A purchasing body for public hospitals is tendering for an autonomous shelf delivery robot: a self-driving wheeled carrier with open shelves and a touchscreen, which takes crates of linen and supplies from the stores to the wards. Porters push these loads today, and hospitals can't find enough of them.

Staff load the robot by hand and send it off at the screen. Anyone beside it must be able to stop it, and one person must be able to push it aside after a fault. It runs indoors on dry, hard floors at 5 to 35 °C, among patients and visitors, and shares their lifts. Hospital technicians will maintain it for years with ordinary tools; porters must be able to change the battery without any. It has to use the installed chargers, which give 29.2 V and 15 A for 25.6 V batteries. The framework contract covers 2,000 robots a year.

| Need | Target or limit |
|---|---|
| Payload | 300 kg: 100 kg on each of three levels |
| Crates | one of 600 x 400 x 170 mm a level, at every shelf setting |
| Shelf height | adjustable by at least 40 mm, without tools |
| Length, width, height | at most 950, 550 and 1,500 mm |
| Turning round | inside a lift car 1,100 mm wide |
| Mass, empty | at most 120 kg |
| Top speed | 1.2 m/s |
| Stop from top speed, fully loaded | within 0.8 m |
| Ramps, fully loaded | 1 in 12: drive, stop and park |
| Floors | 20 mm thresholds, square or bevelled; 35 mm gaps at lifts |
| Running time | 12 h empty, at a mean draw of 64 W |
| Safety | ISO 3691-4 for driverless trucks |
| Price | at most 14,000 euros each |

## Design

**Moving 403 kg without slipping**

1. **Load cases.** I allow 103 kg for the robot, so it weighs 403 kg loaded, or 3,953 N. A 1 in 12 ramp pulls with 3,953 x 0.083 = 328 N, and rolling resistance of 2% adds 79 N. Stopping within 0.8 m needs 0.9 m/s². I set 1.1, which takes 403 x 1.1 = 443 N and 1.2² / 2.2 = 0.65 m.

2. **Two driven wheels amidships, four castors.** The robot turns about its own middle. Its farthest point, the screen's lower corner, sweeps √(445² + 125²) = 462 mm, a circle of 0.92 m. A steered front wheel would have to shunt in the lift.

3. **Rockers, not sprung drive wheels.** Stopping at 0.55 m/s² down the ramp takes 328 + 222 = 550 N. At an assumed friction of 0.5, springs would have to press the wheels down with 1,100 N, but the empty robot weighs 1,010 N and would rise off its castors. So each drive wheel shares a pivoted arm with a front castor, and grip grows with payload.
   - The pivot lies 120 mm ahead of the axle, and the castor touches 158 mm ahead of the pivot. The wheel gets 158/278 = 57% of the pivot's load.
   - With body and load estimated at 390 kg, centred 20 mm behind the axle, the pivots carry about 2,550 N and the drive wheels 1,545 N, their own weight included. A stop needs a friction of 443/1,545 = 0.29 before weight shifts, against the assumed 0.5.
   - A pivot further aft would grip better, but the body stands on the pivots and rear castors, so its tail would lift sooner.
   - A 20 mm rise turns the arm by 2.9 degrees under the castor and 5.7 under the wheel. TPU buffers stop it at 3.5 and 5.8.

4. **Hub motors.** A geared motor beside the wheel loses: only 46 mm lie between the chassis trough and the arm.

   | Case | N m a wheel |
   |---|---|
   | Level, steady | 79 x 0.035 = 2.8 |
   | Climbing | 407 x 0.035 = 14.2 |
   | Level stop | 443 x 0.035 = 15.5 |
   | Stop at 0.55 m/s² down the ramp | (328 + 222) x 0.035 = 19.2 |
   | Motor | 7 rated, 21 peak |

   Ramps are therefore short-time duty, at half speed. Spring-applied brakes of 16 N m hold 2 x 16 / 0.07 = 457 N against 328. At twice the standing load the 42CrMo4 axle bends with 1,545 N x 38 mm; its flatted, bored section of about 600 mm³ sees 98 MPa. Two 6004 bearings share that load, 773 N each, against about 5,000 N of static capacity.

**Keeping the weight low and the view clear**

5. **One die-cast chassis.** A welded frame would need jigs, and milling after welding. At 2,000 a year one A380 casting with 4 mm walls should be cheaper, and forms the battery trough, rear castor wells and bosses together. Gussets beside each pivot carry its load into the trough. The battery lies low and slides out to the rear.

6. **A slot for two lidars.** One lidar in the middle would be blinded by whatever carries the load. Two, at opposite corners, look out through a 48 mm slot between covers and deck. The cast deck stands on four steel pillars inside a closed neck, which also holds the electronics.

**Shelves that porters can move**

7. **Three levels.** The lowest is the 6061 rack base. Above it two trays hang between four extruded posts, 620 mm apart lengthwise for the 600 mm crates. Four hand knobs a tray screw into the posts at three settings, 25 mm apart. With the knobs out, guide screws in slots catch the tray. Two steel tubes under each tray carry 490 N each over 606 mm: 37 N m on 1,380 mm³, or 27 MPa. The sheets are stainless steel, so scratches from sliding crates don't rust.

8. **An open-backed mast.** A closed tube would hide the harness. This 6063 extrusion is open behind, under screwed covers, so the screen is bolted on and plugged in from inside. Handles at 1,108 mm serve for pushing.

**Stopping among people**

9. **Controlled stop, then brakes.** Clamping the brakes at speed could lift the tail under a high load. Three stop buttons and the bumpers' safety edges act through two channels: the drive brakes on its ramp in 1.2 / 1.1 = 1.1 s, and relays cut power and close the brakes 1.2 to 1.8 s after the signal. The lidars begin a stop 1.3 m ahead. The bumpers have 3.2 mm of travel before their switches, so they serve only when creeping. A held switch opens the brakes for pushing, even with a bumper pressed.

**Power and cables**

10. **Battery.** 25.6 V x 30 Ah = 768 Wh, which gives 12 h at 64 W. At 15 A it charges in about two hours, through a socket or two contact plates on the battery's cover.

11. **Leads.** Motor leads pass through the axle's 12 mm bore and hang in a loop beside the rocker. The head's harness runs through a channel in the mast foot. Bumpers, floor sensor, speakers and shortcut buttons unplug where they come off.

**Making**

- Die-cast A380: chassis, deck, hub covers. They need draft, and extra stock where a face is milled or turned.
- Gravity-cast A356: rockers, milled from below, pivot bore reamed.
- Extruded: mast, mast foot, posts, clevises. Each is sawn from one section, and then milled or drilled where needed.
- Laser-cut: belly plate, trays, yokes, brackets, rack base. They need no dies of their own.
- Turned: axles, pivot pins, pillars, hub rims.
- Moulded: PC-ABS covers, PC lenses, EPDM bumpers, and TPU treads over the rims.
- Bought: motors, brakes, bearings, castors, batteries, drive, computer, sensors, display and switches.

**Assembly and service**

1. Build the hubs; fit them to the rockers with castors, clamps and clevises.
2. Fit pillars, buffers and rear castors to the chassis, then the rockers.
3. Add drive, belly plate, electronics tray, lidars and front camera.
4. Fit the covers, then bumpers and top cover.
5. Build the mast with its head and bolt it on; add deck, rack, hatch and trays.
6. Slide in the battery, fit its retainer with two thumb screws, and close the magnetic cover.

A hatch in the deck reaches the computer's front plugs, and a side door the switches and service sockets.

**Check against the brief**

- Payload: 300 kg by design, but castings, posts and knobs have still to be calculated; load test to be done.
- Crates: met. The lowest bay keeps 181 mm, against 170, under the knobs at the lowest setting.
- Shelf adjustment: met, 50 mm against 40.
- Size: met, 835 x 500 x 1,350 mm against 950 x 550 x 1,500.
- Turning: met, 0.92 m against 1.1.
- Mass: 103 kg budgeted; to be tested by weighing the first robots.
- Speed: 1.2 m/s is 164 rpm at the wheel; to be tested.
- Stop: 0.65 m by calculation, and an estimated 0.71 with the load's centre 90 mm ahead of the trays' middle; relays and drive must respond within 0.09 / 1.2 = 0.075 s; to be tested. Missed further forward, where the body nods onto its buffers; I estimate up to 0.96 m. The manual therefore limits it to 90 mm, and to 50 on ramps. Load cells under the deck's pillars must let the controller refuse to start beyond either limit; how they can weigh the load beneath the pillars' tightened screws has still to be worked out.
- Ramps: torque and brakes suffice, with 9% to spare in a downhill stop before rolling resistance helps; grip and motor heating to be tested.
- Thresholds: square 20 mm edges missed. A 63 mm castor needs 2.55 times its load as push, 2,800 N for the front pair, and the motors peak at 600 N. Bevelled edges are to be tested. Even 100 mm castors would need 1,460 N. Question to the buyer: can square edges on the routes be bevelled?
- 35 mm gaps: to be tested; the robot must not stop in one. Straight on, it couldn't restart there: the rear pair needs 0.67 x 1,276 = 855 N against 600. So the controller crosses gaps 10 degrees askew, and castors 284 mm apart drop in singly, 49 mm after one another; one needs about 855 / 2 = 428 N, or 428 + 79 = 507 with rolling resistance, to be tested with the load off centre.
- Running time: 12 h by calculation, which uses the whole charge and leaves no reserve; to be tested. Aged to 80% of its capacity, the battery gives 9.6 h, so it must grow to 30 / 0.8 = 37.5 Ah.
- ISO 3691-4: missed as it stands. At speed it asks for safety-rated detection of people, and these lidars have no safety rating. Safety-rated scanners must replace them, with a two-channel stop of their own that resets itself once the way is clear, since the stop circuit waits for a reset at the screen; they cost more and may need a taller slot.
- Price: not costed; quotes are needed. Passive rockers, the single chassis casting, one hub cover for all four places and flat pieces cut without dies serve it.
- Stopping by anyone beside it: not shown. The side buttons lie 94 mm above the floor; the rear needs one at hand height.
- Pushing aside: missed. The level takes 79 N, but the brake switch lies 1.1 m from the grips and a failed brake stays locked. The handles need a mechanical release.
- Battery change: met without tools, by magnets, thumb screws and plug.
- Chargers: 29.2 V and 15 A fit; the buyer must say which plug.
- 5 to 35 °C: not shown; the fanless base's heating has to be worked out.
- Maintenance: common hand tools; wear to be tested.

One more trade-off: the brakes have no mechanical release, so with a flat battery alone the robot would move only with a charging cable connected. A reserve battery of 25.6 V x 0.6 Ah = 15 Wh, screwed to the electronics tray, therefore feeds the brake switch. The two brakes take 1 A to open and then 5 W, so it can hold them open for about 3 h. It charges with the main battery.

Open points, not yet in the model that follows:

- Holding up its release: scanners with their stop, load cells, rear stop button, brake release and larger battery.
- With the buyer: square thresholds, charger plugs.

design.py (build123d, millimetres) builds the pieces and their assembly, and ends with product, the parts list, where each made piece names the folder of its shop programs. Its other words: bodies: what moves as one, the first standing still; joins: how the copies of a body hold; joints: a tree, each at 0 in the pose drawn; stops: copies that meet at the end of a range; rolls: how it runs on the floor; cables: drawn only; order: each copy with the way it comes from, and how far; show: about six seconds of the product at work; along: threaded on before the wire is fixed; carries: the load of its use; yearly: how many are made in a year; spec: the ratings, loads, sizes and flows of such a product; drives: what moves each axis; tools: tool points with their payload. Part 1 of 5:

FILE: design.py
"""Autonomous shelf delivery robot for 300 kg: six-wheel base on two rockers, mast with touchscreen, rack of two trays."""

import functools
import math

from build123d import *


# The robot faces -y, its left side is +x, and the origin lies on the floor between the drive wheels.
SIDES = (1, -1)
UP, DOWN, LEFT, RIGHT, FORE, AFT = (0, 0, 1), (0, 0, -1), (1, 0, 0), (-1, 0, 0), (0, -1, 0), (0, 1, 0)
PITCH = {3: 0.5, 4: 0.7, 5: 0.8, 6: 1, 8: 1.25}
CLEAR = {3: 3.4, 4: 4.5, 5: 5.5, 6: 6.6, 8: 9}
CORE = {3: 2.5, 4: 3.3, 5: 4.2, 6: 5, 8: 6.8}
SUNK = {3: 6.8, 4: 9, 6: 13.5}  # countersinks for ISO 10642
THIN, SHEET, STOUT, STRAP, PLATE, SLAB, HEAVY = 1.9, 2.28, 3.04, 4.76, 6.35, 9.53, 12.7  # stock thicknesses
BOARD = 1.6

# Covers
BODY_X, BODY_Y, BODY_CORNER, BODY_R = 240, 380, 70, 30  # half width, half length, corner cut, corner radius
RETURN_DRAFT = 1.2  # the end covers narrow by this much from their seams forward
SEAM_Y, SEAM_GAP = 260, 0.4
WALL = 3
SKIRT_Z, BAND_Z, CREASE_Z, TOP_Z = 28.5, 87, 152, 172
SHOULDER, LAND = TOP_Z - CREASE_Z, 1
BAND_T = 2
ARCH_Y, ARCH_TOP_Y, ARCH_KNEE_Z, ARCH_Z = 83, 39, 112, 146
ARCH_RETURN, ARCH_RETURN_Z = (1.8, 25), (31, 107)  # the arch's upright sides turn inward: thickness and depth; from and to
TAB_W, TAB_REACH, TAB_SCREW = 24, 46, 37  # tabs under the top cover, measured in from the skin
END_TAB_X, SIDE_TAB_Y = 100, 170
SKIRT_SCREW_X, SKIRT_SCREW_Y, SKIRT_SCREW_Z = 85, 228, 44  # behind the bumpers
SKIRT_SLOT = 2  # each side cover's two screws have this much travel along it
PLUG_WINDOW = (70, 14)  # behind each bumper: its plug is drawn out here to be parted
DOT, DOT_HOLE, DOT_PITCH, DOT_COUNT, LIGHT_Z = 9, 9.7, (12, 12.4), (5, 4), 119.5
LENS_W, LENS_H, LENS_T, LENS_DEEP, LENS_BOSS = 60, 58, 2, 7, 26
EYE_W, EYE_H, EYE_Z = 85, 13, 161.3  # depth camera's opening in the front shoulder
STOP_Y, STOP_Z, STOP_WELL, STOP_WELL_DEEP = -205, 94, (35, 46), 17
STOP_RIB, STOP_RIB_Z, STOP_RIB_OFF = (2, 18), 133, 20  # they pass a blow on the stop button to the chassis
ANTENNA, ANTENNA_Y, ANTENNA_Z = (60, 16, 1), -146, 141  # inside the side covers
DOOR_Y, DOOR_Z, DOOR_W, DOOR_H, DOOR_WELL = 167, 104.5, 114, 71, 11  # service door, on the left side
SERVICE_Y, SERVICE_Z, SERVICE_SIZE, SERVICE_HOLES, SERVICE_DEEP = 143, 96, (56, 44), (48, 36), 24
SWITCHES = {"power": (183, 109), "brake": (210, 109), "charge": (196, 84)}  # behind the service door
DOOR_MAGNETS = ((-44, 25), (44, 25))
DOOR_NOTCH = (24, 8)  # a fingertip hooks behind the door's face here
LID_W, LID_H, LID_Z, LID_WELL, LID_OPEN = 256, 91, 105.5, 10, 216  # battery cover, at the rear
LID_MAGNETS = ((-118, 0), (118, 0))
LID_KEY, LID_KEY_D, LID_KEY_L = (-118, -26), 4, 4  # a peg that lets the cover seat one way up only
GRIP_W, GRIP_H, GRIP_DEEP, GRIP_UP, GRIP_LIP = 96, 22, 14, 21, 6  # finger well in the battery cover, and the lip that the fingers hook behind
ELECTRODE, ELECTRODE_UP, ELECTRODE_HOLES = (90, 11), (-9, -32), 70  # the dock's contact plates
SLEEVE_D, SLEEVE_HEAD = 6, (9, 1)  # brass sleeves through the cover, so that no plastic lies in the plates' clamped joints
DOCK_AT, DOCK_BODY, DOCK_FLANGE, DOCK_HOLES = (118, -25), (11, 16, 12), (12, 32, 1.5), 25  # sprung pins beside the battery's opening, so that the cover has no lead
DOCK_PADS, DOCK_PITCH, DOCK_CLIP_X = (12, 16, 5), 8, 68  # the block in the cover that they press on
LID_T, MAGNET_D, MAGNET_H, MAGNET_SEAT = 2.5, 8, 3, 8.2
BUMPER_OUT, BUMPER_WALL, BUMPER_Z, BUMPER_BEVEL, BUMPER_END, BUMPER_FLANGE = 10, 2.8, 58, 7, 190, 27
BUMPER_SCREWS = [(s * x, y) for s in SIDES for x, y in ((55, -362), (222, -285), (222, -212))]
SPACER_D, SPACER_L, SPACER_HEAD = 7, 2.5, (10, 0.5)  # the screws clamp these spacers, not the rubber, and lie flush in them
STRIP, STRIP_Z, STRIP_BREAK_Y, STRIP_END_Y = (4, 14), 40, -319, -203  # safety edges: one across each end, one in each side leg

# Chassis
FLOOR_Z, WING_Z, CAST = 30, 144, 4
WING_X, WING_Y, WING_CORNER, RIM_Z = 212, 357, 52, 122
NOTCH_X, NOTCH_Y = 156, 86
TROUGH_X, NOSE_X, SADDLE_Y, SADDLE_Z = 80, 68, (-285, -200), 85
DEEP_DRAFT, RIB_DRAFT = 1.2, 2.5
SPRUE_AT, SPRUE_D = (0, 20), 38
RIB_Y = (-228, 130, 188)
GUSSET_OFF, GUSSET_T, GUSSET_EDGE = 34, 6, ((150, 124), (112, 100))  # either side of the rockers' pivots
GUSSET_SLANT = (-196, -230)  # a third runs from the trough's end wall to the rib beside the front pillar
NOSE_GUSSET_X, NOSE_GUSSET_Z = 140, 86  # under the front rim, beside the front buffers: reach and root
WELL_R, WELL_FLOOR, WELL_BOSS = 63, 5, 10
PAD_Z, PAD_D, PAD_STOCK, FOOT_BOSS = 146, 27, 0.6, 26
PILLARS = [(s * 100, y) for s in SIDES for y in (-262, 205)]
FOOT_SCREWS = [(s * 55, y) for s in SIDES for y in (-255, -218)]
BELLY_SCREWS = [(s * x, y) for s in SIDES for x, y in ((48, -320), (60, -20), (60, 320))]
RAIL_X, BATTERY_Z, BATTERY_Y, BATTERY_SIZE = 45, 61, 355, (140, 400, 88)
GUIDE_Y, GUIDE_Z = (-20, 160, 335), 84  # ribs that guide the battery's sides
FOAM, FOAM_Y = (50, 24, 7), -30  # squeezed to 5 over the battery's front end, in the last 27 mm of its way in
BATTERY_PLUG, BATTERY_PLUG_AT = (22, 12, 8), (-58, 9)
BATTERY_FUSE_AT, PULL_STRAP, PULL_STRAP_Z = (56, 12), (76, 12, 22), 36
RETAINER_X, RETAINER_Z, RETAINER_H, RETAINER_CUTTER = 90, 128, 22, 19.05
DRIVE_Y, DRIVE_Z, DRIVE_SIZE, DRIVE_HOLES, DRIVE_EAR = -138, 37, (112, 96, 34), (126, 70), 3.5
MOTOR_PORT, WING_PORTS = (-68, 98), [(184, -212), (185, 205), (-176, 205), (180, 150)]
MOTOR_PLUG_D, MOTOR_PLUG_X = 15.4, (60, 96)  # the mated pair, gripped by the trough's grommet
CLIP, CLIP_WALL, CLIP_X, CLIP_Y, MAST_CLIP = (34, 21, 6), 1.5, 132.5, (-240, -25, 175), (-2, 1040)  # harness clips
SHELF_Z, SHELF_SIZE = 154, (230, 376)  # electronics tray
SHELF_SCREWS = [(s * 105, y) for s in SIDES for y in (-180, 180)]
SHELF_PORTS, PORT_D = ((-30, -78), (30, -78)), 20
COMPUTER_Y, COMPUTER_SIZE, COMPUTER_HOLES = -141, (140, 90, 40), (152, 60)
POWER_AT, POWER_SIZE = (-32, 15), (150, 110)
CONTROL_AT, CONTROL_SIZE = (0, 130), (176, 84)
BOARD_INSET, STANDOFF_D, STANDOFF_H, CLINCH_HOLE = 5, 4.2, 8, 5.4
POWER_PLUGS = {"battery": (2, -44), "drive": (46, -44), "reserve": (68, -20), "left stop": (68, 12), "power switch": (68, 24), "service": (68, 36), "socket": (52, 47), "dock": (32, 47),
               "control": (0, 48), "computer": (-68, -36), "head": (-68, -20), "top stop": (-68, 8), "right stop": (-68, 24), "earth": (-68, 38)}  # from the board's middle
CONTROL_PLUGS = {"supply": (-52, -35), "battery": (-32, -35), "drive": (-15, -35), "computer": (44, -35), "light 1": (81, -24), "brake switch": (81, 0), "light 4": (81, 24),
                 "light 2": (-81, -24), "front bumper": (-81, -12), "ring": (-81, 0), "rear bumper": (-81, 12), "light 3": (-81, 24),
                 "contactor": (81, -13), "left brake": (38, 35), "right brake": (-38, 35)}
LIGHT_PLUG, RING_PLUG, SERVICE_PLUGS = (0, 12), (0, 0), {"power": (0, -17), "data": (0, 16)}
XT60_PITCH, XT30_PITCH = 7.2, 5
CONTACTOR_AT, CONTACTOR_HOLES = (82, 0), 56
RESERVE_AT, RESERVE_SIZE = (81, -65), (62, 54, 34)  # it opens the brakes when the main battery is flat
RESERVE_HOLES, RESERVE_THREAD = 28, 4  # its threads end in the grooves between the cells, which are 14 across and lie along y
BUS_FUSE_AT, BUS_FUSE, BUS_FUSE_LUG, BUS_FUSE_LEADS = (104, 58), (14, 34, 20), 15, 26  # it guards the thin lead that senses and precharges the drive's bus
LIDAR_AT, LIDAR_SEAT_Z, LIDAR_TOP_Z, LIDAR_D = (170, 299), 148, 204, 42
LIDAR_BASE, LIDAR_HOLES, LIDAR_FEET = (44, 17), 30, ((203, 239), (123, 348))
EYE_BODY, EYE_HOLES = (88, 20, 14), 45
EYE_SCREWS = [(s * 84, -322) for s in SIDES]
NOSE_Y, NOSE_SIZE, NOSE_HOLES, NOSE_SEAT = -290, (42, 36, 5.2), 26, 3  # floor sensor: between the front castors, which lift it over a step
NOSE_SCREW_Y, NOSE_LEAD_Y, NOSE_LEAD_D = -280, -299, 13  # the hole passes the sensor's plug
BELLY_R, BELLY_TAB_W, BELLY_TAB_Z, BELLY_RELIEF, BELLY_PLAY = 3, 30, 54, 4, 0.6
LEAD_PLUG, SENSOR_PLUG, PLUG_SEAT = (5.8, 4.5, 6.85), (9.8, 4.5, 6.85), 3.5  # JST PH, 2 and 4 poles
BUMPER_PLUG, BUMPER_PLUG_Y = (32, 12, 8), 365  # JST SM, 4 poles, as mated

# Rockers and castors
TRACK_X, PIVOT_Y, PIVOT_Z = 142, -120, 52  # nearer the drive wheel than the castor, for grip, and ahead of the loaded body's centre of mass
CASTOR_Y, CASTOR_Z, CASTOR_HOLES = (-298, 280), 86, 50
CASTOR_D, CASTOR_W, CASTOR_GAP, CASTOR_TRAIL, CASTOR_PLATE, CASTOR_RACE = 63, 24, 7, 20, 6, 54
CASTOR_LEG, CASTOR_BOLT, CASTOR_KG = 5, 12, 300  # on a sill taken askew, one rear castor bears the whole tail
GUARD_D, GUARD_WALL, GUARD_Z = 139.7, 5, (22.5, 46)  # a steel ring round each front castor, which stands out under the base and takes knocks on the corner
ARM_W, ARM_TOP, ARM_WAIST, ARM_DRAFT, CUP_R, CUP_WALL, CUP_LIP = 30, 44, (-24, 22), 2, 59, 5, 8  # heights from the pivot
BOSS_W, BLOCK_W, BLOCK_L, CAST_STOCK = 30, 32, 64, 1
CLAMP_HOLES = (17, 42)
PIN_D, BUSH_D, BUSH_L, BUSH_FLANGE = 16, 18, 12, 24  # DIN 1494 flanged bush
CLEVIS_GAP, CLEVIS_LEG, CLEVIS_L, CLEVIS_ROOF, CLEVIS_TOE, CLEVIS_HOLES = 32.6, 12, 56, 14, 17, (44.6, 36)
DOWEL_D, DOWEL_L, DOWEL_Y, DOWEL_OUT = 6, 16, 21, 5  # two ISO 2338 pins set each clevis square to the chassis
DOWEL_FIT, DOWEL_SLOT = DOWEL_D + 0.02, (7, DOWEL_D + 0.04)  # in the chassis the rear pin takes a hole, and the front pin a slot that points at it
BUFFER_LEVERS, BUFFER_D, BUFFER_H = (-218, 126), 20, 30  # front and rear, from the pivot; hard enough to keep the bumper off the floor
ROCK = (-3.5, 5.8)  # the foot of a 1 in 12 ramp or a 20 mm step under the front castor, and that step under the drive wheel

# Hub motors, measured along x
WHEEL_D, HUB_X, HUB_W = 140, 160, 72
RIM_D, RIM_BORE, RIM_STEP, HUB_SCREW_R, HUB_SCREWS = 128, 110, 107, 59, 6
FLANGE_T, SPIGOT_H, ENCODER_BORE, HUB_BOSS_H = 4, 3, 52, 19.5
BEARING_BORE, BEARING_D, BEARING_W, BEARING_INNER = 20, 42, 12, 27  # bearing 6004-2RS
SEAL_D, SEAL_W = 35, 7  # DIN 3760 shaft seal
AXLE_X, AXLE_END, AXLE_FLATS, AXLE_BORE, STATOR_X, STATOR_BORE = 120, 226, 17, 12, 196, 25
LEAD_BUSH = (10.4, 7.5, 13.6)  # bore, length and flange; the six leads make a bundle 8.6 across
ENCODER_D, ENCODER_GAP = 62, 0.6
READER, READER_FOOT, READER_FOOT_R, READER_HOLES, READER_SUNK = (7, 12), (8, 29, 2.5), 25.5, 21, 1  # head and foot, radial size first; it lies in a pocket of the stator
KEY_W, KEY_L, KEY_DEEP = 6, 14, 3.5  # DIN 6885 key
END_PLAY = 0.2  # between the outer bearing and its shoulder
STATOR_D, STACK, STACK_X, ROTOR_BORE, ROTOR_W, SLOTS = 99, 36, 205, 100, 38, 27
TREAD_GROOVE, TREAD_GROOVE_OFF, TREAD_PEG, TREAD_PEGS = (4.15, 1.5), 11, (6, 1.5), 12  # the tread is moulded into two grooves and a row of holes
BRAKE_X, BRAKE_D, BRAKE_W, BRAKE_BORE, BRAKE_SEAT_X = 164.5, 104, 17.5, 56, 186.5  # spring-applied brake inside the hub
BRAKE_FLANGE, BRAKE_FLANGE_D, BRAKE_DISC, BRAKE_BACK, BRAKE_SCREW_R = 2.5, 98, (83, 3.5), 3, 21
DOG_W, DOG_R, DOG_H, DOGS = 4, 31.5, 10.5, 6  # cast on the hub cover, they turn the brake's disc
HOLDING = 16  # N m a brake: 457 N, where 403 kg pull with 328 N on the steepest ramp allowed, 1 in 12; the brakes close at standstill
STOP_RAMP = 1.1  # m/s2 at any load: the drive makes every stop, from top speed in 0.65 m, with 15.5 N m a wheel when fully loaded
CAP_D, CAP_FLAT, CAP_H, CAP_WALL = 130, 84, 11, 2.2

# Deck
DECK_Z, DECK_H, DECK_SKIN, DECK_RIB_Z = 242, 22, 4, 222
NECK_X, NECK_Y, NECK_CORNER, NECK_Z = 150, 285, 45, 170
DECK_RIB_Y, DECK_RIB_X = (-120, -40, 45, 120, 205), 100
DECK_THREADS = [(s * 135, y) for s in SIDES for y in (-120, 120)]  # M8 for other attachments, under the rack
HATCH_Y, HATCH_SIZE, HATCH_HOLES = -208, (190, 86), (176, 72)  # it lifts out through the rack base's notch
PILLAR_D = 22

# Mast and head
MAST_Y, MAST_W, MAST_D, MAST_R, MAST_WALL, MAST_TOP = -325, 163, 80, 32, 4, 1312
MAST_SIDE, MAST_OPEN, BACK_W, BACK_SCREW_X = 6, 72, 94, 41.5  # the mast's back
MAST_PORTS = [(s * 65.8, t * 24.3) for s in SIDES for t in SIDES]
FOOT_W, FOOT_NOSE, FOOT_WEB, FOOT_HEEL, FOOT_SOLE = 166, -378, (-283, -268), -205, 12
FOOT_CHANNEL, FOOT_CHANNEL_R = (44, -336, 224), 9  # width, front end and floor of the harness channel
FOOT_COVER_SCREWS = [(s * 66, z) for s in SIDES for z in (181, 212)]
LENS_Z = 795
PANEL_HOLE, PANEL_THREAD = 16.2, 16  # M16 x 1 panel units
HANDLE_Z, HANDLE_SPAN, HANDLE_D, HANDLE_IN, BAR_D, BAR_HOLE = 1108, 455, 31, 93, 19.05, 19.5
HANDLE_PLATE_H, HANDLE_BLOCK, HANDLE_HOLES = 60, (63.5, 31.75, 52), (48, 18)
BACK_SCREW_Z = (270, 465, 660, 855, 1050)
HEAD_SCREW_Z = (1152, 1298)
SPEAKER_Z, SPEAKER_X, SPEAKER_SIZE, SPEAKER_HOLES = 1204, 15.5, (28, 70, 20), 80
HUMP_W, HUMP_Z, HUMP_DEEP = 68, (1146, 1290), 14  # on the head's back
SCREEN_W, SCREEN_H, SCREEN_R, SCREEN_DEEP, SCREEN_LEAN, SCREEN_AT = 250, 168, 14, 18, 20, (0, -416.5, 1225)
SCREEN_NECK, SCREEN_NECK_Y = (92, 90), -7
SCREEN_SCREWS = [(s * 30, z) for s in SIDES for z in (1180, 1228)]
SCREEN_PORT_Z, SCREEN_BOARD, SCREEN_BOARD_HOLES = 1204, (136, 66), (126, 56)
SCREEN_PLATE, SCREEN_LAND = (76, 64), 7
SCREEN_PORT, SCREEN_PORT_WIDE = 25, 26  # round the screen's socket, in shell and mast
DOWN_EYE_Y, DOWN_EYE_LEAD = -70, (53, 8)  # a depth camera behind the screen's lower edge sees low obstacles and drops
BARREL_Z, BARREL_D, BARREL_X, BARREL_SCREW, BUTTON_D = 1227, 42, 127, 11, 36
RING_H, CROWN_H, CROWN_WALL = 14, 5, 2.5
DISC_X, DISC_D, DISC_H = -35, 64, 4
TOP_STOP_X, STOP_RISE, STOP_HEAD, STOP_TRAVEL, HEIGHT = 43, 27, 30, 4, 1350
RING_BOARD, RING_BOARD_Z, RING_BOARD_SCREWS = (116, 64), 1314, ((8, 22), (8, -22))

# Rack
POST_W, POST_D, POST_WALL, POST_PORT = 60, 30, 3, 21
POST_X, POST_TOP, LOAD_Y = (136, 110), (1010, 945), (-280, 340)  # front pair, rear pair
RACK_SCREWS = [(s * x, y) for s in SIDES for x, y in ((200, -200), (200, 45), (200, 290), (158, 345))]
RACK_NOTCH = (212, -255, -160)
TRAY_Z, TRAY_W, TRAY_LIP, TRAY_LIP_SHORT, TRAY_LIP_R, TRAY_BEND_R, TRAY_TRAVEL = (550, 950), 500, 14, 12, 3, 2, 50
YOKE_W, YOKE_BODY, YOKE_H = 394, 320, 40
EAR_W, EAR_H, KNOB_DROP, KNOB_STUD, FRAME_PLAY = 48, 60, 45, 20, 0.6  # the yokes' ears behind the posts; the frame's play at each end
POST_PAD, TRAY_SETTINGS = (15, 12), 3  # inside each post, tapped for the knobs at every setting
GUIDE_X, GUIDE_DROP, GUIDE_D, SLOT_W = 12, 20, 6, 6.4  # a screw in each ear runs in a slot of the post, and catches the tray while the knobs are out
RAIL, RAIL_WALL, RAIL_AT, FLAT_BAR = (25.4, 31.75), 1.5, 50, (25.4, 9.525)  # under the trays
STUD_Y = 230

# Worked out from the sizes above
AXLE_Z = WHEEL_D / 2
UNDER_Z = WING_Z - CAST
BELLY_Z, BELLY_INSET = FLOOR_Z - STOUT, WALL + STOUT + BELLY_R
TAB_Z = TOP_Z - 2 * WALL
RACK_Z = DECK_Z + SLAB
LOAD_L, LOAD_MID = LOAD_Y[1] - LOAD_Y[0], sum(LOAD_Y) / 2
MAST_BACK = MAST_D / 2 - THIN  # seat of the back panels, from the mast's middle
CLAMP_Z = AXLE_Z - AXLE_FLATS / 2
GUSSET_Y = [PIVOT_Y + t * GUSSET_OFF for t in SIDES]
ENCODER_R = (ENCODER_D + ENCODER_BORE) / 4  # the middle of the magnetic track
BEARING_X = (HUB_X + HUB_BOSS_H, HUB_X + HUB_W - HUB_BOSS_H)  # the bearings' inner faces
TOP_SCREWS = [(s * x, t * y) for s in SIDES for t in SIDES for x, y in ((END_TAB_X, BODY_Y - TAB_SCREW), (BODY_X - TAB_SCREW, SIDE_TAB_Y))]


# ---------------------------------------------------------------- shared shapes
def tan(degrees):
    return math.tan(math.radians(degrees))


def grid(size, at=(0, 0)):
    """The four corners of a hole pattern."""
    return [(at[0] + s * size[0] / 2, at[1] + t * size[1] / 2) for s in SIDES for t in SIDES]


def board_holes(size, at=(0, 0)):
    return grid((size[0] - 2 * BOARD_INSET, size[1] - 2 * BOARD_INSET), at)


def facing(point, way):
    return Plane(origin=point, z_dir=way).location


def rounded_outline(corners, r, inset):
    """A convex outline, so far inside its corners, with those beyond the seams rounded."""
    with BuildSketch() as outline:
        Polygon(*corners, align=None)
        if inset:
            offset(amount=-inset, kind=Kind.INTERSECTION)
        fillet([v for v in outline.vertices() if abs(v.Y) > SEAM_Y + 1] if len(corners) != 8 else outline.vertices(), r - inset)
    return outline.sketch


def octagon(x, y, corner, r, inset=0.0):
    """A rectangle with cut and rounded corners."""
    half = [(x - corner, -y), (x, corner - y), (x, y - corner), (x - corner, y)]
    return rounded_outline(half + [(-a, -b) for a, b in half], r, inset)


END_CORNERS = [(BODY_X - BODY_CORNER, -BODY_Y), (BODY_X - RETURN_DRAFT, BODY_CORNER - RETURN_DRAFT - BODY_Y), (BODY_X, -SEAM_Y)]


def plan(inset=0.0):
    """The base's outline, so far inside its skin."""
    half = END_CORNERS + [(x, -y) for x, y in END_CORNERS[::-1]]
    return rounded_outline(half + [(-a, -b) for a, b in half], BODY_R, inset)


def end_plan(inset=0.0):
    """The front end of that outline, with its drafted sides run on past the seams."""
    nose, knee, seam = map(Vector, END_CORNERS)
    half = [nose, knee, seam + (seam - knee) * 2]
    return rounded_outline([(p.X, p.Y) for p in half] + [(-p.X, p.Y) for p in half[::-1]], BODY_R, inset)


def bumper_plan(inset):
    return octagon(BODY_X, BODY_Y, BODY_CORNER, BODY_R, inset)


def neck_plan(inset=0.0):
    return octagon(NECK_X, NECK_Y, NECK_CORNER, BODY_R, inset)


def oblong(w, h, r=0.0, at=(0, 0)):
    with BuildSketch() as outline:
        with Locations(at):
            RectangleRounded(w, h, r) if r else Rectangle(w, h)
    return outline.sketch


def disc(d, at=(0, 0)):
    with BuildSketch() as outline:
        with Locations(at):
            Circle(d / 2)
    return outline.sketch


def prism(outline, start, end, draft=0.0, bevel=0.0, plane=Plane.XY):
    """The outline drawn from start to end along the plane's normal, narrowing by draft; bevel cuts the far edge."""
    with BuildPart() as solid:
        face = outline.faces()[0].moved(Location((0, 0, start)))
        extrude(face if end > start else -face, amount=abs(end - start), dir=(0, 0, 1 if end > start else -1), taper=draft)
        if bevel:
            chamfer(solid.edges().group_by(Axis.Z)[-1 if end > start else 0], bevel)
    return solid.part.moved(plane.location)


def cone(at, d, start, end, draft, plane=Plane.XY):
    """A round boss or cored hole of diameter d at start."""
    far = d / 2 - abs(end - start) * tan(draft)
    base = Plane(origin=(*at, start), z_dir=UP if end > start else DOWN)
    return Solid.make_cone(d / 2, far, abs(end - start), base).moved(plane.location)


def turned(profile):
    """A body of revolution about z from (radius, z) corners."""
    with BuildPart() as solid:
        with BuildSketch(Plane.XZ):
            Polygon(*profile, align=None)
        revolve(axis=Axis.Z)
    return solid.part


def drilled(at, along, d, depth, **more):
    """One line of a hole table."""
    return {"at": tuple(at), "along": tuple(along), "d": d, "depth": depth, **more}


def tapped(at, along, size, depth):
    """A metric thread so deep, in a hole drilled three pitches deeper."""
    return drilled(at, along, CORE[size], depth + 3 * PITCH[size], tap=size, tap_depth=depth)


def tapped_through(at, along, size, thickness):
    return tapped(at, along, size, thickness + 2 * PITCH[size])


def bores(table):
    """What the holes of a table take away."""
    solids = []
    for hole in table:
        r, deep = hole.get("ream", hole["d"]) / 2, hole["depth"]
        mouth = hole.get("tap", 2 * r) / 2
        sunk = hole.get("countersink", 0) / 2
        side = [(sunk, 0), (mouth, sunk - mouth)] if sunk else [(mouth, 0)]
        if "tap" in hole:
            side += [(mouth, hole["tap_depth"]), (r, hole["tap_depth"])]
        profile = [(0, -0.5), (side[0][0], -0.5), *side, (r, deep), (0, deep + r * tan(31))]
        solids.append(turned(profile).moved(facing(hole["at"], hole["along"])))
    return solids


FRONT = Plane(origin=(0, -BODY_Y, 0), x_dir=LEFT, z_dir=FORE)  # on the skin: x across, y up, z outward
FLANK = Plane(origin=(BODY_X, 0, 0), x_dir=AFT, z_dir=LEFT)
CORNER_OFF = (BODY_CORNER - RETURN_DRAFT) / 2
CORNERS = [Plane(origin=(s * (BODY_X - BODY_CORNER + CORNER_OFF), CORNER_OFF - BODY_Y, LIGHT_Z), x_dir=(1, s, 0), z_dir=(s, -1, 0)) for s in SIDES]
SHOULDER_IN = Plane(origin=(0, -BODY_Y + EYE_Z - CREASE_Z + WALL * math.sqrt(2), EYE_Z), x_dir=LEFT, z_dir=(0, -1, 1))
SCREEN = Plane(origin=SCREEN_AT, x_dir=LEFT, z_dir=(0, -1, tan(SCREEN_LEAN)))
ABOUT = Location((0, 0, 0), (0, 0, 180))  # front to rear, left to right


# ---------------------------------------------------------------- covers
def end_skin():
    """The base as a solid, as the end covers bound it: skirt, step for the dark band, shoulder."""
    with BuildPart() as body:
        add(prism(end_plan(), SKIRT_Z, BAND_Z, bevel=BAND_T))
        add(prism(end_plan(BAND_T), BAND_Z, TOP_Z, bevel=SHOULDER - BAND_T))
    return body.part


@functools.cache
def end_room():
    """All that lies inside the end covers, with the top cover's opening."""
    drop = WALL * tan(22.5)
    with BuildPart() as room:
        add(prism(end_plan(WALL), -50, BAND_Z - drop, bevel=BAND_T))
        add(prism(end_plan(WALL + BAND_T), BAND_Z - drop, TOP_Z - 2, bevel=SHOULDER - 2 - BAND_T + drop))
        add(prism(end_plan(SHOULDER + LAND), BAND_Z, TOP_Z + 80))
    return room.part


def top_tab(across, plane):
    """A slotted tab under the top cover, drafted along its cover's pull."""
    root, mid = SHOULDER - 2.4, TAB_Z + WALL / 2
    with BuildPart() as tab:
        add(prism(oblong(TAB_W, WALL, at=(across, mid)), -root, -TAB_REACH, 0.5))
        add(prism(oblong(CLEAR[4] + 0.8, 2 * WALL, at=(across, mid)), -TAB_REACH, -TAB_SCREW, 2), mode=Mode.SUBTRACT)
        with Locations((across, mid, -TAB_SCREW)):
            Cylinder((CLEAR[4] + 0.1) / 2, 2 * WALL, rotation=(90, 0, 0), mode=Mode.SUBTRACT)
    return tab.part.moved(plane.location)


def skirt_holes(spacing, plane):
    return [drilled(plane.from_local_coords((s * spacing, SKIRT_SCREW_Z, 0)), -plane.z_dir, CLEAR[3], WALL + 1, countersink=SUNK[3]) for s in SIDES]


def skirt_slots():
    """A side cover's countersunk slots: it is set midway between its seams, however it has shrunk."""
    with BuildPart() as slots:
        for width, deep, taper in ((CLEAR[3], WALL + 1, 0), (SUNK[3], (SUNK[3] - CLEAR[3]) / 2, 45)):
            with BuildSketch(FLANK):
                with Locations(*[(s * SKIRT_SCREW_Y, SKIRT_SCREW_Z) for s in SIDES]):
                    SlotCenterToCenter(SKIRT_SLOT, width)
            extrude(amount=-deep, taper=taper)
    return slots.part


def light_window(side):
    """The opening behind a corner light, drawn along the cover's pull."""
    middle = CORNERS[SIDES.index(side)].from_local_coords((0, 0, -BAND_T - WALL / 2))
    window = oblong((LENS_W + 2 * WALL) / math.sqrt(2) + 1.5, LENS_H + 3, at=(middle.X, LIGHT_Z))
    return prism(window, -5, -70, 0.7, plane=FRONT)


def end_cover():
    """What front and rear cover share: the wall round two corners, the lights' windows, tabs and screw holes."""
    with BuildPart() as cover:
        add(end_skin())
        add(end_room(), mode=Mode.SUBTRACT)
        add(prism(oblong(3 * BODY_X, 3 * TOP_Z), SEAM_Y + SEAM_GAP, BODY_Y + 1, plane=Plane.XZ), mode=Mode.INTERSECT)
        add([light_window(s) for s in SIDES], mode=Mode.SUBTRACT)
        add([top_tab(s * END_TAB_X, FRONT) for s in SIDES])
        add(bores(skirt_holes(SKIRT_SCREW_X, FRONT)), mode=Mode.SUBTRACT)
        add(prism(oblong(*PLUG_WINDOW, 5, (0, SKIRT_SCREW_Z)), 1, -WALL - 1, 2, plane=FRONT), mode=Mode.SUBTRACT)
    return cover.part


def make_front_cover():
    with BuildPart() as cover:
        add(end_cover())
        add(prism(oblong(EYE_W, EYE_H + 0.6, EYE_H / 2 - 0.1, (0, EYE_Z)), 0, -SHOULDER - 1.5, 1, plane=FRONT), mode=Mode.SUBTRACT)
    return cover.part


def magnet_boss(at, floor, plane):
    return cone(at, MAGNET_D + 4, 1 - floor - WALL, -floor - MAGNET_H - 2, 3, plane)


def magnet_seat(at, floor, plane):
    return prism(disc(MAGNET_SEAT, at), 0.5 - floor, -floor - MAGNET_H, plane=plane)


LID_CUPS = [((x, LID_Z + z), LID_WELL, FRONT) for x, z in LID_MAGNETS]
DOCK_SCREWS = [(DOCK_AT[0], DOCK_AT[1] + s * DOCK_HOLES / 2) for s in SIDES]
DOOR_CUPS = [((DOOR_Y + y, DOOR_Z + z), DOOR_WELL, FLANK) for y, z in DOOR_MAGNETS]


def lid_hollows():
    """The battery cover's well, the battery's opening, the magnets' seats, and the holes for the cover's peg and the dock's pins."""
    return [prism(oblong(LID_W + 0.8, LID_H + 0.8, 5, (0, LID_Z)), 1, -LID_WELL, 1, plane=FRONT),
            prism(oblong(LID_OPEN, LID_H - 0.4, 2, (0, LID_Z)), 1 - LID_WELL, -LID_WELL - WALL, 1, plane=FRONT), *[magnet_seat(*cup) for cup in LID_CUPS],
            cone((LID_KEY[0], LID_Z + LID_KEY[1]), LID_KEY_D + 1.5, 1 - LID_WELL, -LID_WELL - WALL, 1, FRONT),
            prism(oblong(DOCK_BODY[0] + 0.5, DOCK_BODY[1] + 0.5, 1, (DOCK_AT[0], LID_Z + DOCK_AT[1])), 1 - LID_WELL, -LID_WELL - WALL, 1, plane=FRONT),
            *[cone((x, LID_Z + z), 1.9, 1 - LID_WELL, -LID_WELL - 2 * WALL, 0.5, FRONT) for x, z in DOCK_SCREWS]]


def make_rear_cover():
    with BuildPart() as cover:
        add(end_cover())
        add(prism(oblong(LID_W + 2 * WALL, LID_H + 2 * WALL - 0.4, 7, (0, LID_Z)), -BAND_T - 0.5, -LID_WELL - WALL, 1, plane=FRONT))
        add([magnet_boss(*cup) for cup in LID_CUPS] + [cone((x, LID_Z + z), 5.5, 1 - LID_WELL - WALL, -LID_WELL - 2 * WALL, 2, FRONT) for x, z in DOCK_SCREWS])
        add(lid_hollows(), mode=Mode.SUBTRACT)
    return cover.part


def stop_well(grow=0.0):
    outline = oblong(STOP_WELL[0] + 2 * grow, STOP_WELL[1] + 2 * grow, STOP_WELL[0] / 2 + grow - 1, (STOP_Y, STOP_Z))
    return prism(outline, -0.5 if grow else 0.5, -STOP_WELL_DEEP - grow, 3, plane=FLANK)


def door_well(grow=0.0):
    outline = oblong(DOOR_W + 0.8 + 2 * grow, DOOR_H + 0.8 + 2 * grow, 6 + grow, (DOOR_Y, DOOR_Z))
    return prism(outline, -0.5 if grow else 0.5, -DOOR_WELL - grow, 1, plane=FLANK)


def door_hollows():
    return [door_well(), *[magnet_seat(*cup) for cup in DOOR_CUPS]]


def side_room():
    """All that lies inside a side cover."""
    crease, inner = CREASE_Z - WALL * tan(22.5), BODY_X - SHOULDER - LAND
    with BuildPart() as room:
        with BuildSketch(Plane.XZ):
            Polygon((BODY_X - WALL, -TOP_Z), (BODY_X - WALL, crease), (inner, crease + BODY_X - WALL - inner), (inner, 2 * TOP_Z), (0, 2 * TOP_Z), (0, -TOP_Z), align=None)
        extrude(amount=BODY_Y, both=True)
    return room.part


def make_right_cover():
    with BuildPart() as cover:
        with BuildSketch(Plane.XZ):
            Polygon((BODY_X, SKIRT_Z), (BODY_X, CREASE_Z), (BODY_X - SHOULDER, TOP_Z), (NECK_X, TOP_Z), (NECK_X, SKIRT_Z), align=None)
        extrude(amount=SEAM_Y - SEAM_GAP, both=True)
        add(side_room(), mode=Mode.SUBTRACT)
        with BuildSketch(FLANK.offset(1)) as arch:
            half = [(ARCH_Y, 0), (ARCH_Y, ARCH_KNEE_Z), (ARCH_TOP_Y, ARCH_Z)]
            Polygon(*half, *[(-y, z) for y, z in half[::-1]], align=None)
            fillet(arch.vertices().filter_by(lambda v: v.Y > 1), 10)
        extrude(amount=-WALL - 2, mode=Mode.SUBTRACT)
        (thick, deep), (low, high) = ARCH_RETURN, ARCH_RETURN_Z
        add([prism(oblong(thick, high - low, at=(s * (ARCH_Y + thick / 2), (low + high) / 2)), -WALL, -deep, 0.6, plane=FLANK) for s in SIDES])
        add(stop_well(WALL))
        add(stop_well(), mode=Mode.SUBTRACT)
        add(prism(disc(PANEL_HOLE, (STOP_Y, STOP_Z)), 0, -STOP_WELL_DEEP - WALL, plane=FLANK), mode=Mode.SUBTRACT)
        add([prism(oblong(*STOP_RIB, at=(STOP_Y + s * STOP_RIB_OFF, STOP_RIB_Z)), 0.5 - WALL, WING_X + 0.5 - BODY_X, 0.6, plane=FLANK) for s in SIDES])
        add([top_tab(y, FLANK) for y in (-SIDE_TAB_Y, 0, SIDE_TAB_Y)])
        add(skirt_slots(), mode=Mode.SUBTRACT)
    return cover.part

def make_left_cover():
    """The right cover, with the well of the service door."""
    posts = grid(SERVICE_HOLES, (SERVICE_Y, SERVICE_Z))
    with BuildPart() as cover:
        add(make_right_cover())
        add(door_well(WALL))
        add([magnet_boss(*cup) for cup in DOOR_CUPS] + [cone(at, 6.5, 1 - DOOR_WELL - WALL, -SERVICE_DEEP, 1.5, FLANK) for at in posts])
        add(door_hollows(), mode=Mode.SUBTRACT)
        add([cone(at, 2.4, -SERVICE_DEEP, 9 - SERVICE_DEEP, 0.5, FLANK) for at in posts], mode=Mode.SUBTRACT)
        ports = [disc(PANEL_HOLE, at) for at in SWITCHES.values()] + [oblong(SERVICE_HOLES[0] - 9, SERVICE_HOLES[1] - 6, 2, (SERVICE_Y, SERVICE_Z))]
        add([prism(port, 1 - DOOR_WELL, -DOOR_WELL - WALL, plane=FLANK) for port in ports], mode=Mode.SUBTRACT)
    return cover.part


def lid(w, h, r, deep, magnets):
    """A flush door: its face lies at z = 0, its rim and magnet posts stand on the well's floor."""
    with BuildPart() as door:
        add(prism(oblong(w - 0.4, h - 0.4, r), -deep, 0, 0.5))
        add(prism(oblong(w - 4.4, h - 4.4, r - 2), -deep, -LID_T, 1), mode=Mode.SUBTRACT)
        add([cone(at, MAGNET_D + 4, -2, -deep, 1) for at in magnets])
        add([cone(at, MAGNET_D - 1, -deep, -LID_T, 1) for at in magnets], mode=Mode.SUBTRACT)
        add([prism(disc(MAGNET_SEAT, at), -deep, MAGNET_H - deep) for at in magnets], mode=Mode.SUBTRACT)
    return door.part


def finger_notch():
    """It cuts through the rim and has no roof."""
    w, h = DOOR_NOTCH
    return prism(oblong(w, 2 * h, 4, (0, -DOOR_H / 2)), 0.5, -DOOR_WELL, 1)


def make_service_door():
    with BuildPart() as door:
        add(lid(DOOR_W, DOOR_H, 5.5, DOOR_WELL, DOOR_MAGNETS))
        add(finger_notch(), mode=Mode.SUBTRACT)
    return door.part


def finger_well():
    return prism(oblong(GRIP_W, GRIP_H, 4, (0, GRIP_UP)), 0.5, -GRIP_DEEP, 3)


def finger_room():
    """Behind the lip over the well; the mould's core reaches it through the well's floor."""
    return prism(oblong(GRIP_W - 3, GRIP_LIP + 5, 1.5, (0, GRIP_UP + (GRIP_H + GRIP_LIP - 5) / 2)), -GRIP_DEEP - LID_T, -LID_T, 1)


ELECTRODE_SCREWS = [(s * ELECTRODE_HOLES / 2, up) for up in ELECTRODE_UP for s in SIDES]
DOCK_STUDS = ELECTRODE_SCREWS[::2]  # the screw of each plate that is nearer the pads takes its lead


def pads_fence():
    """It places the pads' block on three sides; the cover's rim is the fourth."""
    (x, y), (w, h, _) = DOCK_AT, DOCK_PADS
    with BuildSketch() as fence:
        add(oblong(w, h + 3.4, at=(x - 1.7, y)))
        add(oblong(w + 0.2, h + 0.2, at=DOCK_AT), mode=Mode.SUBTRACT)
    return prism(fence.sketch, -2, -LID_T - 1.2)


def make_battery_cover():
    with BuildPart() as cover:
        add(lid(LID_W, LID_H, 4.5, LID_WELL, LID_MAGNETS))
        add(prism(oblong(GRIP_W + 2 * LID_T, GRIP_H + GRIP_LIP + 2 * LID_T, 4 + LID_T, (0, GRIP_UP + GRIP_LIP / 2)), -0.5, -GRIP_DEEP - LID_T, 2))
        add([cone(LID_KEY, LID_KEY_D, -2, -LID_WELL - LID_KEY_L, 1), pads_fence()])
        add([finger_well(), finger_room()], mode=Mode.SUBTRACT)
        add([prism(disc(SLEEVE_D + 0.2, at), 0, -LID_T) for at in ELECTRODE_SCREWS], mode=Mode.SUBTRACT)
    return cover.part


ELECTRODE_TABLE = [drilled((s * ELECTRODE_HOLES / 2, 0, STOUT), DOWN, CLEAR[3], STOUT + 1, countersink=SUNK[3]) for s in SIDES]


def make_charging_plate():
    with BuildPart() as plate:
        extrude(oblong(*ELECTRODE, 3), amount=STOUT)
        add(bores(ELECTRODE_TABLE), mode=Mode.SUBTRACT)
    return plate.part


def band(from_x):
    """The dark strip in an end cover's step, from x = from_x round to the left seam, with the lights' dots."""
    with BuildPart() as strip:
        with BuildSketch(Plane.XY.offset(BAND_Z)):
            add(plan())
            add(plan(BAND_T), mode=Mode.SUBTRACT)
            with Locations((from_x, -SEAM_Y - SEAM_GAP)):
                Rectangle(3 * BODY_X, BODY_Y, align=(Align.MIN, Align.MAX), mode=Mode.INTERSECT)
        extrude(amount=CREASE_Z - BAND_Z)
        with BuildSketch(*CORNERS):
            with GridLocations(*DOT_PITCH, *DOT_COUNT):
                RectangleRounded(DOT_HOLE, DOT_HOLE, 1)
        extrude(amount=-BAND_T, mode=Mode.SUBTRACT)
    return strip.part


PANE_X = LID_W / 2 + 2


def make_front_band():
    return band(-BODY_X - 1)


def make_rear_pane():
    return band(PANE_X)


def lens_pilots():
    return [cone((0, s * LENS_BOSS), 1.9, -LENS_DEEP, -1.2, 0.5) for s in SIDES]


def make_light_lens():
    """Its dots fill the band's holes; z = 0 is the band's inner face."""
    with BuildPart() as lens:
        add(prism(oblong(LENS_W, LENS_H, 2), -LENS_T, 0))
        with BuildSketch():
            with GridLocations(*DOT_PITCH, *DOT_COUNT):
                RectangleRounded(DOT, DOT, 1)
        extrude(amount=BAND_T)
        add([cone((0, s * LENS_BOSS), 5, -1, -LENS_DEEP, 1.5) for s in SIDES])
        add([prism(oblong(1.6, 30, at=(s * (LENS_W / 2 - 1.2), 0)), -1, -LENS_DEEP, 1) for s in SIDES])
        add(lens_pilots(), mode=Mode.SUBTRACT)
    return lens.part


def circuit_board(size, holes, d=3.2, r=3):
    with BuildPart() as board:
        with BuildSketch():
            RectangleRounded(*size, r)
            with Locations(*holes):
                Circle(d / 2, mode=Mode.SUBTRACT)
        extrude(amount=BOARD)
    return board.part


LIGHT_BOARD, LIGHT_BOARD_HOLES = (LENS_W + 2, LENS_H + 1), [(0, s * LENS_BOSS) for s in SIDES]


def make_light_board():
    return circuit_board(LIGHT_BOARD, LIGHT_BOARD_HOLES, 2.4, 2)


def make_service_board():
    return circuit_board(SERVICE_SIZE, grid(SERVICE_HOLES))


def make_power_board():
    return circuit_board(POWER_SIZE, board_holes(POWER_SIZE))


CONTROL_HOLES = board_holes(CONTROL_SIZE) + [(0, s * (CONTROL_SIZE[1] / 2 - BOARD_INSET)) for s in SIDES]


def make_control_board():
    return circuit_board(CONTROL_SIZE, CONTROL_HOLES)


def make_top_cover():
    """One of two like halves, which lift over their lidar and come out through the slot under the deck."""
    with BuildPart() as cover:
        with BuildSketch():
            add(plan(SHOULDER + LAND + 0.6))
            add(neck_plan(-1), mode=Mode.SUBTRACT)
            with Locations((0, SEAM_GAP)):
                Rectangle(2 * BODY_X, BODY_Y, align=(Align.CENTER, Align.MIN), mode=Mode.INTERSECT)
            with Locations(*TOP_SCREWS):
                Circle(CLEAR[4] / 2, mode=Mode.SUBTRACT)
            with Locations(LIDAR_AT):
                Circle(LIDAR_D / 2 + 1.5, mode=Mode.SUBTRACT)
        extrude(amount=WALL)
    return cover.part


BUMPER_LOW = BELLY_Z - BUMPER_WALL


def bumper_hollow():
    with BuildPart() as hollow:
        add(prism(bumper_plan(BUMPER_WALL - BUMPER_OUT), BELLY_Z, BUMPER_Z - BUMPER_WALL, bevel=BUMPER_BEVEL - 1.6))
        split(bisect_by=Plane.XZ.offset(BUMPER_END + BUMPER_BEVEL + BUMPER_WALL))
    return hollow.part


def bumper_opening():
    """What the flange leaves free: the middle and the castors' guards."""
    with BuildSketch() as opening:
        Rectangle(2 * (BODY_X - BUMPER_FLANGE), 2 * (BODY_Y - BUMPER_FLANGE))
        add(plan(BUMPER_FLANGE - 10), mode=Mode.INTERSECT)
        with Locations(*[(s * TRACK_X, CASTOR_Y[0]) for s in SIDES]):
            Circle(GUARD_D / 2 + 0.6)
    return opening.sketch


def make_bumper():
    """A hollow rubber channel round one end of the base, on a flange under the belly plate."""
    with BuildPart() as bumper:
        add(prism(bumper_plan(-BUMPER_OUT), BUMPER_LOW, BUMPER_Z, bevel=BUMPER_BEVEL))
        chamfer(bumper.edges().group_by(Axis.Z)[0], 1.5)
        split(bisect_by=Plane.XZ.offset(BUMPER_END))
        split(bisect_by=Plane(origin=(0, -BUMPER_END - BUMPER_BEVEL, BUMPER_Z), z_dir=(0, -1, -1)))
        add([bumper_hollow(), prism(plan(), BELLY_Z, BUMPER_Z + 1)], mode=Mode.SUBTRACT)
        with BuildSketch():
            add(bumper_opening())
            with Locations(*BUMPER_SCREWS):
                Circle(SPACER_D / 2 + 0.1)
        extrude(amount=FLOOR_Z, mode=Mode.SUBTRACT)
    return bumper.part


# ---------------------------------------------------------------- chassis
def well_bays(x, length, start, end, draft):
    """From x outward: where the round castor wells run square into the trough's wall."""
    return [prism(oblong(30, length, 3, (s * (x + 15), CASTOR_Y[1])), start, end, draft) for s in SIDES]


def chassis_rooms():
    """What the upper die forms below the wings' top: battery trough, nose bay and the wells over the rear castors."""
    inner, end = TROUGH_X - CAST, WING_Y + 20
    trough = prism(oblong(2 * inner, end - SADDLE_Y[1] - CAST, 6, (0, (end + SADDLE_Y[1] + CAST) / 2)), WING_Z, FLOOR_Z + CAST, DEEP_DRAFT)
    nose = prism(oblong(2 * (NOSE_X - CAST), WING_Y + SADDLE_Y[0] - 2 * CAST, 6, (0, (SADDLE_Y[0] - WING_Y) / 2)), WING_Z, FLOOR_Z + CAST, DEEP_DRAFT)
    wells = [cone((s * TRACK_X, CASTOR_Y[1]), 2 * WELL_R + 1, WING_Z, CASTOR_Z + WELL_FLOOR, 1.5) for s in SIDES]
    return [trough, nose, *wells, *well_bays(TROUGH_X, 80, WING_Z, CASTOR_Z + WELL_FLOOR, 1.5)]


def wing_plan():
    return octagon(WING_X, WING_Y, WING_CORNER, 20)


def wheel_notch(side, grow=0.0):
    """The wings' cut-out round a drive wheel: it widens downward, and the rim round it narrows."""
    outline = oblong(120 + 2 * grow, 2 * (NOTCH_Y + grow), 8 + grow, (side * (NOTCH_X + 60), 0))
    return prism(outline, RIM_Z - 1, WING_Z + 1, RIB_DRAFT) if not grow else prism(outline, UNDER_Z + 1, RIM_Z - 1, RIB_DRAFT)


SHELF_BOSS_D, TOP_BOSS_D = 10, 13
LIDAR_SCREWS = [(s * x, s * y) for s in SIDES for x, y in LIDAR_FEET]
CLEVIS_SCREWS = [at for s in SIDES for at in grid(CLEVIS_HOLES, (s * TRACK_X, PIVOT_Y))]
DOWELS = [(s * TRACK_X, PIVOT_Y + t * DOWEL_Y) for s in SIDES for t in SIDES]
DOWEL_HOLES, DOWEL_SLOTS = DOWELS[::2], DOWELS[1::2]
BUFFERS = [(s * TRACK_X, PIVOT_Y + lever) for s in SIDES for lever in BUFFER_LEVERS]
REAR_CASTOR_SCREWS = [at for s in SIDES for at in grid((CASTOR_HOLES, CASTOR_HOLES), (s * TRACK_X, CASTOR_Y[1]))]
DRIVE_SCREWS = grid(DRIVE_HOLES, (0, DRIVE_Y))
CHASSIS_TOP_HOLES = [
    *[tapped_through((*at, TAB_Z), DOWN, 4, 7) for at in TOP_SCREWS],
    *[tapped_through((*at, SHELF_Z), DOWN, 4, 7) for at in SHELF_SCREWS],
    *[tapped_through((*at, LIDAR_SEAT_Z), DOWN, 4, LIDAR_SEAT_Z - UNDER_Z) for at in LIDAR_SCREWS],
    *[tapped_through((*at, WING_Z), DOWN, 4, CAST) for at in EYE_SCREWS],
    *[tapped_through((*at, PAD_Z), DOWN, 8, FOOT_BOSS) for at in FOOT_SCREWS],
    *[drilled((*at, PAD_Z), DOWN, CLEAR[8], PAD_Z - UNDER_Z + 1) for at in PILLARS],
    *[drilled((*at, WING_Z), DOWN, CLEAR[6], CAST + 1) for at in CLEVIS_SCREWS + BUFFERS],
    *[drilled((*at, WING_Z), DOWN, PORT_D, CAST + 1) for at in WING_PORTS],
    *[drilled((*at, WING_Z), DOWN, DOWEL_D - 0.2, CAST + 3, ream=DOWEL_FIT) for at in DOWEL_HOLES],
    *[drilled((*at, WING_Z), DOWN, DOWEL_D - 0.2, CAST + 3) for at in DOWEL_SLOTS],
]
CHASSIS_JIG_HOLES = [
    *[tapped_through((*at, FLOOR_Z), UP, 5, 9) for at in BELLY_SCREWS],
    *[tapped_through((*at, FLOOR_Z), UP, 4, DRIVE_Z - FLOOR_Z) for at in DRIVE_SCREWS],
    *[tapped_through((*at, CASTOR_Z), UP, 8, WELL_BOSS) for at in REAR_CASTOR_SCREWS],
    *[tapped_through((s * RETAINER_X, BATTERY_Y, RETAINER_Z), FORE, 5, 7) for s in SIDES],
    *[drilled((s * TROUGH_X, *MOTOR_PORT), (-s, 0, 0), PORT_D, CAST + 3) for s in SIDES],
    drilled((0, NOSE_LEAD_Y, FLOOR_Z), UP, NOSE_LEAD_D, CAST + 1),
]
RETAINER_SEAT = (2 * RETAINER_X + 26, RETAINER_Z - RETAINER_H / 2 - 3)  # width and lower edge of the milled end face


def boss_hollows():
    """Cored from below, into the tall bosses, the mast foot's and the rear castors'."""
    return [*[cone(at, 7.5, UNDER_Z, top - 7, 3) for ats, top in ((TOP_SCREWS, TAB_Z), (SHELF_SCREWS, SHELF_Z)) for at in ats],
            *[cone(at, 6.2, PAD_Z - FOOT_BOSS, PAD_Z + PAD_STOCK, 1.5) for at in FOOT_SCREWS],
            *[cone(at, 6.2, CASTOR_Z, CASTOR_Z + WELL_BOSS, 1.5) for at in REAR_CASTOR_SCREWS]]


def gussets():
    """They carry the rockers' load from the wings down to the trough's floor."""
    reach = GUSSET_EDGE[0][0]
    half = [(reach + 1, WING_Z), (reach + 1, GUSSET_EDGE[0][1]), GUSSET_EDGE[1], (TROUGH_X - CAST, FLOOR_Z + 1)]
    with BuildPart() as webs:
        for s in SIDES:
            for root, tip in (GUSSET_SLANT, *[(y, y) for y in GUSSET_Y]):
                with BuildSketch(mode=Mode.PRIVATE) as web:
                    corners = [(s * x, y + t * GUSSET_T / 2) for x, y, t in ((TROUGH_X - 2 * CAST, root, -1), (reach, tip, -1), (reach, tip, 1), (TROUGH_X - 2 * CAST, root, 1))]
                    Polygon(*corners[::s], align=None)
                add(prism(web.sketch, UNDER_Z + 1, FLOOR_Z, 0.9))
        with BuildSketch(Plane.XZ):
            Polygon(*[(-x, z) for x, z in half], *half[::-1], align=None)
        extrude(amount=WING_Y, mode=Mode.INTERSECT)
        add(chassis_rooms()[0], mode=Mode.SUBTRACT)
    return webs.part


def nose_gussets():
    """They deepen the front rim, and carry the front buffers' load to the nose."""
    half = [(NOSE_GUSSET_X, WING_Z), (NOSE_GUSSET_X, RIM_Z), (NOSE_X - CAST, NOSE_GUSSET_Z)]
    with BuildPart() as webs:
        add(prism(oblong(2 * NOSE_GUSSET_X, GUSSET_T, at=(0, GUSSET_T / 2 - WING_Y)), WING_Z, NOSE_GUSSET_Z, DEEP_DRAFT))
        with BuildSketch(Plane.XZ):
            Polygon(*[(-x, z) for x, z in half], *half[::-1], align=None)
        extrude(amount=BODY_Y, mode=Mode.INTERSECT)
    return webs.part


def battery_guide(side, y):
    """A rib on the trough's wall, with a ramp at each end."""
    face, root = BATTERY_SIZE[0] / 2, TROUGH_X - CAST + 1
    with BuildSketch() as section:
        Polygon(*[(side * x, y + side * along) for x, along in ((face, 3), (face, -3), (root - 2, -9), (root, -9), (root, 9), (root - 2, 9))], align=None)
    return prism(section.sketch, FLOOR_Z + 2, GUIDE_Z, 1.2)


@functools.cache
def chassis_casting():
    """A trough for battery and drive between two ribbed wings, with a saddle for the mast and a well for each rear castor."""
    with BuildPart() as pockets:
        add(prism(octagon(WING_X, WING_Y, WING_CORNER, 20, CAST - 0.3), RIM_Z - 1, UNDER_Z, RIB_DRAFT))
        add([wheel_notch(s, CAST - 0.5) for s in SIDES], mode=Mode.SUBTRACT)
        add([prism(oblong(3 * WING_X, CAST + 0.5, at=(0, y)), UNDER_Z + 1, RIM_Z - 1, RIB_DRAFT) for y in (*RIB_Y, *GUSSET_Y, NOTCH_Y + 2)], mode=Mode.SUBTRACT)
        add([prism(oblong(120, 140, at=(s * (TRACK_X + 38), CASTOR_Y[1] + 30)), RIM_Z - 1, UNDER_Z, RIB_DRAFT) for s in SIDES])  # here the wells' walls stand for the rim
    with BuildPart() as casting:
        add(prism(wing_plan(), WING_Z, RIM_Z, DEEP_DRAFT))
        add([pockets.part, *[wheel_notch(s) for s in SIDES]], mode=Mode.SUBTRACT)
        add(prism(oblong(2 * TROUGH_X, WING_Y - SADDLE_Y[0], 4, (0, (WING_Y + SADDLE_Y[0]) / 2)), WING_Z, FLOOR_Z, DEEP_DRAFT))
        add(prism(oblong(2 * NOSE_X, WING_Y + SADDLE_Y[0] + 10, 4, (0, (SADDLE_Y[0] + 10 - WING_Y) / 2)), WING_Z, FLOOR_Z, DEEP_DRAFT))  # narrower, between the castors' guards
        add(nose_gussets())
        add(prism(oblong(2 * TROUGH_X, 20, 4, (0, SADDLE_Y[0] + 9 - CAST)), WING_Z, SADDLE_Z, DEEP_DRAFT))
        add(prism(oblong(RETAINER_SEAT[0], 8.5, at=(0, WING_Y - 4.25)), WING_Z, RETAINER_SEAT[1] - 2, DEEP_DRAFT))
        add([cone((s * TRACK_X, CASTOR_Y[1]), 2 * WELL_R + 9, WING_Z, FLOOR_Z + 1, 1) for s in SIDES])
        add(well_bays(TROUGH_X - 6, 88, WING_Z, FLOOR_Z + 1, 1))
        add(chassis_rooms(), mode=Mode.SUBTRACT)
        add([cone((s * TRACK_X, CASTOR_Y[1]), 2 * WELL_R, FLOOR_Z, CASTOR_Z, 1.5) for s in SIDES] + well_bays(TROUGH_X - 2.2, 77, FLOOR_Z, CASTOR_Z, 1.5), mode=Mode.SUBTRACT)
        # the saddle is hollowed from below
        saddle, gap = (0, sum(SADDLE_Y) / 2), SADDLE_Y[1] - SADDLE_Y[0] + 2 * (WING_Z - FLOOR_Z) * tan(DEEP_DRAFT)
        add(prism(oblong(2 * TROUGH_X + 10, gap, at=saddle), FLOOR_Z, SADDLE_Z, DEEP_DRAFT), mode=Mode.SUBTRACT)
        add(prism(oblong(2 * TROUGH_X - 6, gap, at=saddle), FLOOR_Z, UNDER_Z, DEEP_DRAFT), mode=Mode.SUBTRACT)
        add([prism(oblong(CAST + 1.5, gap, at=(s * FOOT_SCREWS[0][0], saddle[1])), UNDER_Z + 1, PAD_Z - FOOT_BOSS + 2, RIB_DRAFT) for s in SIDES])
        add(gussets())
        # battery rails, guides and stop
        add([battery_guide(s, y) for s in SIDES for y in GUIDE_Y])
        front = BATTERY_Y - BATTERY_SIZE[1]
        add([prism(oblong(CAST + 0.5, BATTERY_SIZE[1] - 2, at=(s * RAIL_X, front + BATTERY_SIZE[1] / 2 - 5)), FLOOR_Z + 2, BATTERY_Z, 2) for s in SIDES])
        add(prism(oblong(2 * RAIL_X + CAST + 2, CAST + 1, at=(0, front - 2.1)), FLOOR_Z + 2, BATTERY_Z + 16, 1.8))
        # bosses and pads
        add([cone(at, TOP_BOSS_D + 1, WING_Z - 1, TAB_Z + 0.1, 2) for at in TOP_SCREWS])
        add([cone(at, SHELF_BOSS_D + 2, WING_Z - 1, SHELF_Z, 3) for at in SHELF_SCREWS])
        add([cone(at, 9, WING_Z - 1, LIDAR_SEAT_Z, 5) for at in LIDAR_SCREWS])
        add([cone(at, 11, FLOOR_Z + 2, FLOOR_Z + 9, 4) for at in BELLY_SCREWS])
        add([cone(at, 12, FLOOR_Z + 2, DRIVE_Z, 4) for at in DRIVE_SCREWS])
        add([cone(at, PAD_D - 1, WING_Z - 1, PAD_Z + PAD_STOCK, 10) for at in PILLARS + FOOT_SCREWS])
        add([cone(at, 17, UNDER_Z + 1, PAD_Z - FOOT_BOSS, 3) for at in FOOT_SCREWS])
        add([cone(at, 17, CASTOR_Z + 1, CASTOR_Z + WELL_BOSS, 3) for at in REAR_CASTOR_SCREWS])
        add(boss_hollows(), mode=Mode.SUBTRACT)
    return casting.part


def make_chassis():
    with BuildPart() as chassis:
        add(chassis_casting())
        add([prism(disc(PAD_D, at), PAD_Z, PAD_Z + 2) for at in PILLARS + FOOT_SCREWS], mode=Mode.SUBTRACT)
        add(prism(oblong(RETAINER_SEAT[0] + RETAINER_CUTTER, RETAINER_CUTTER, RETAINER_CUTTER / 2 - 0.01, (0, BATTERY_Y + RETAINER_CUTTER / 2)), RETAINER_SEAT[1], WING_Z + 1), mode=Mode.SUBTRACT)
        add(bores(CHASSIS_TOP_HOLES + CHASSIS_JIG_HOLES), mode=Mode.SUBTRACT)
        with BuildSketch(Plane.XY.offset(WING_Z)):
            with Locations(DOWEL_SLOTS):
                SlotOverall(*DOWEL_SLOT, rotation=90)
        extrude(amount=-(CAST + 1), mode=Mode.SUBTRACT)
    return chassis.part
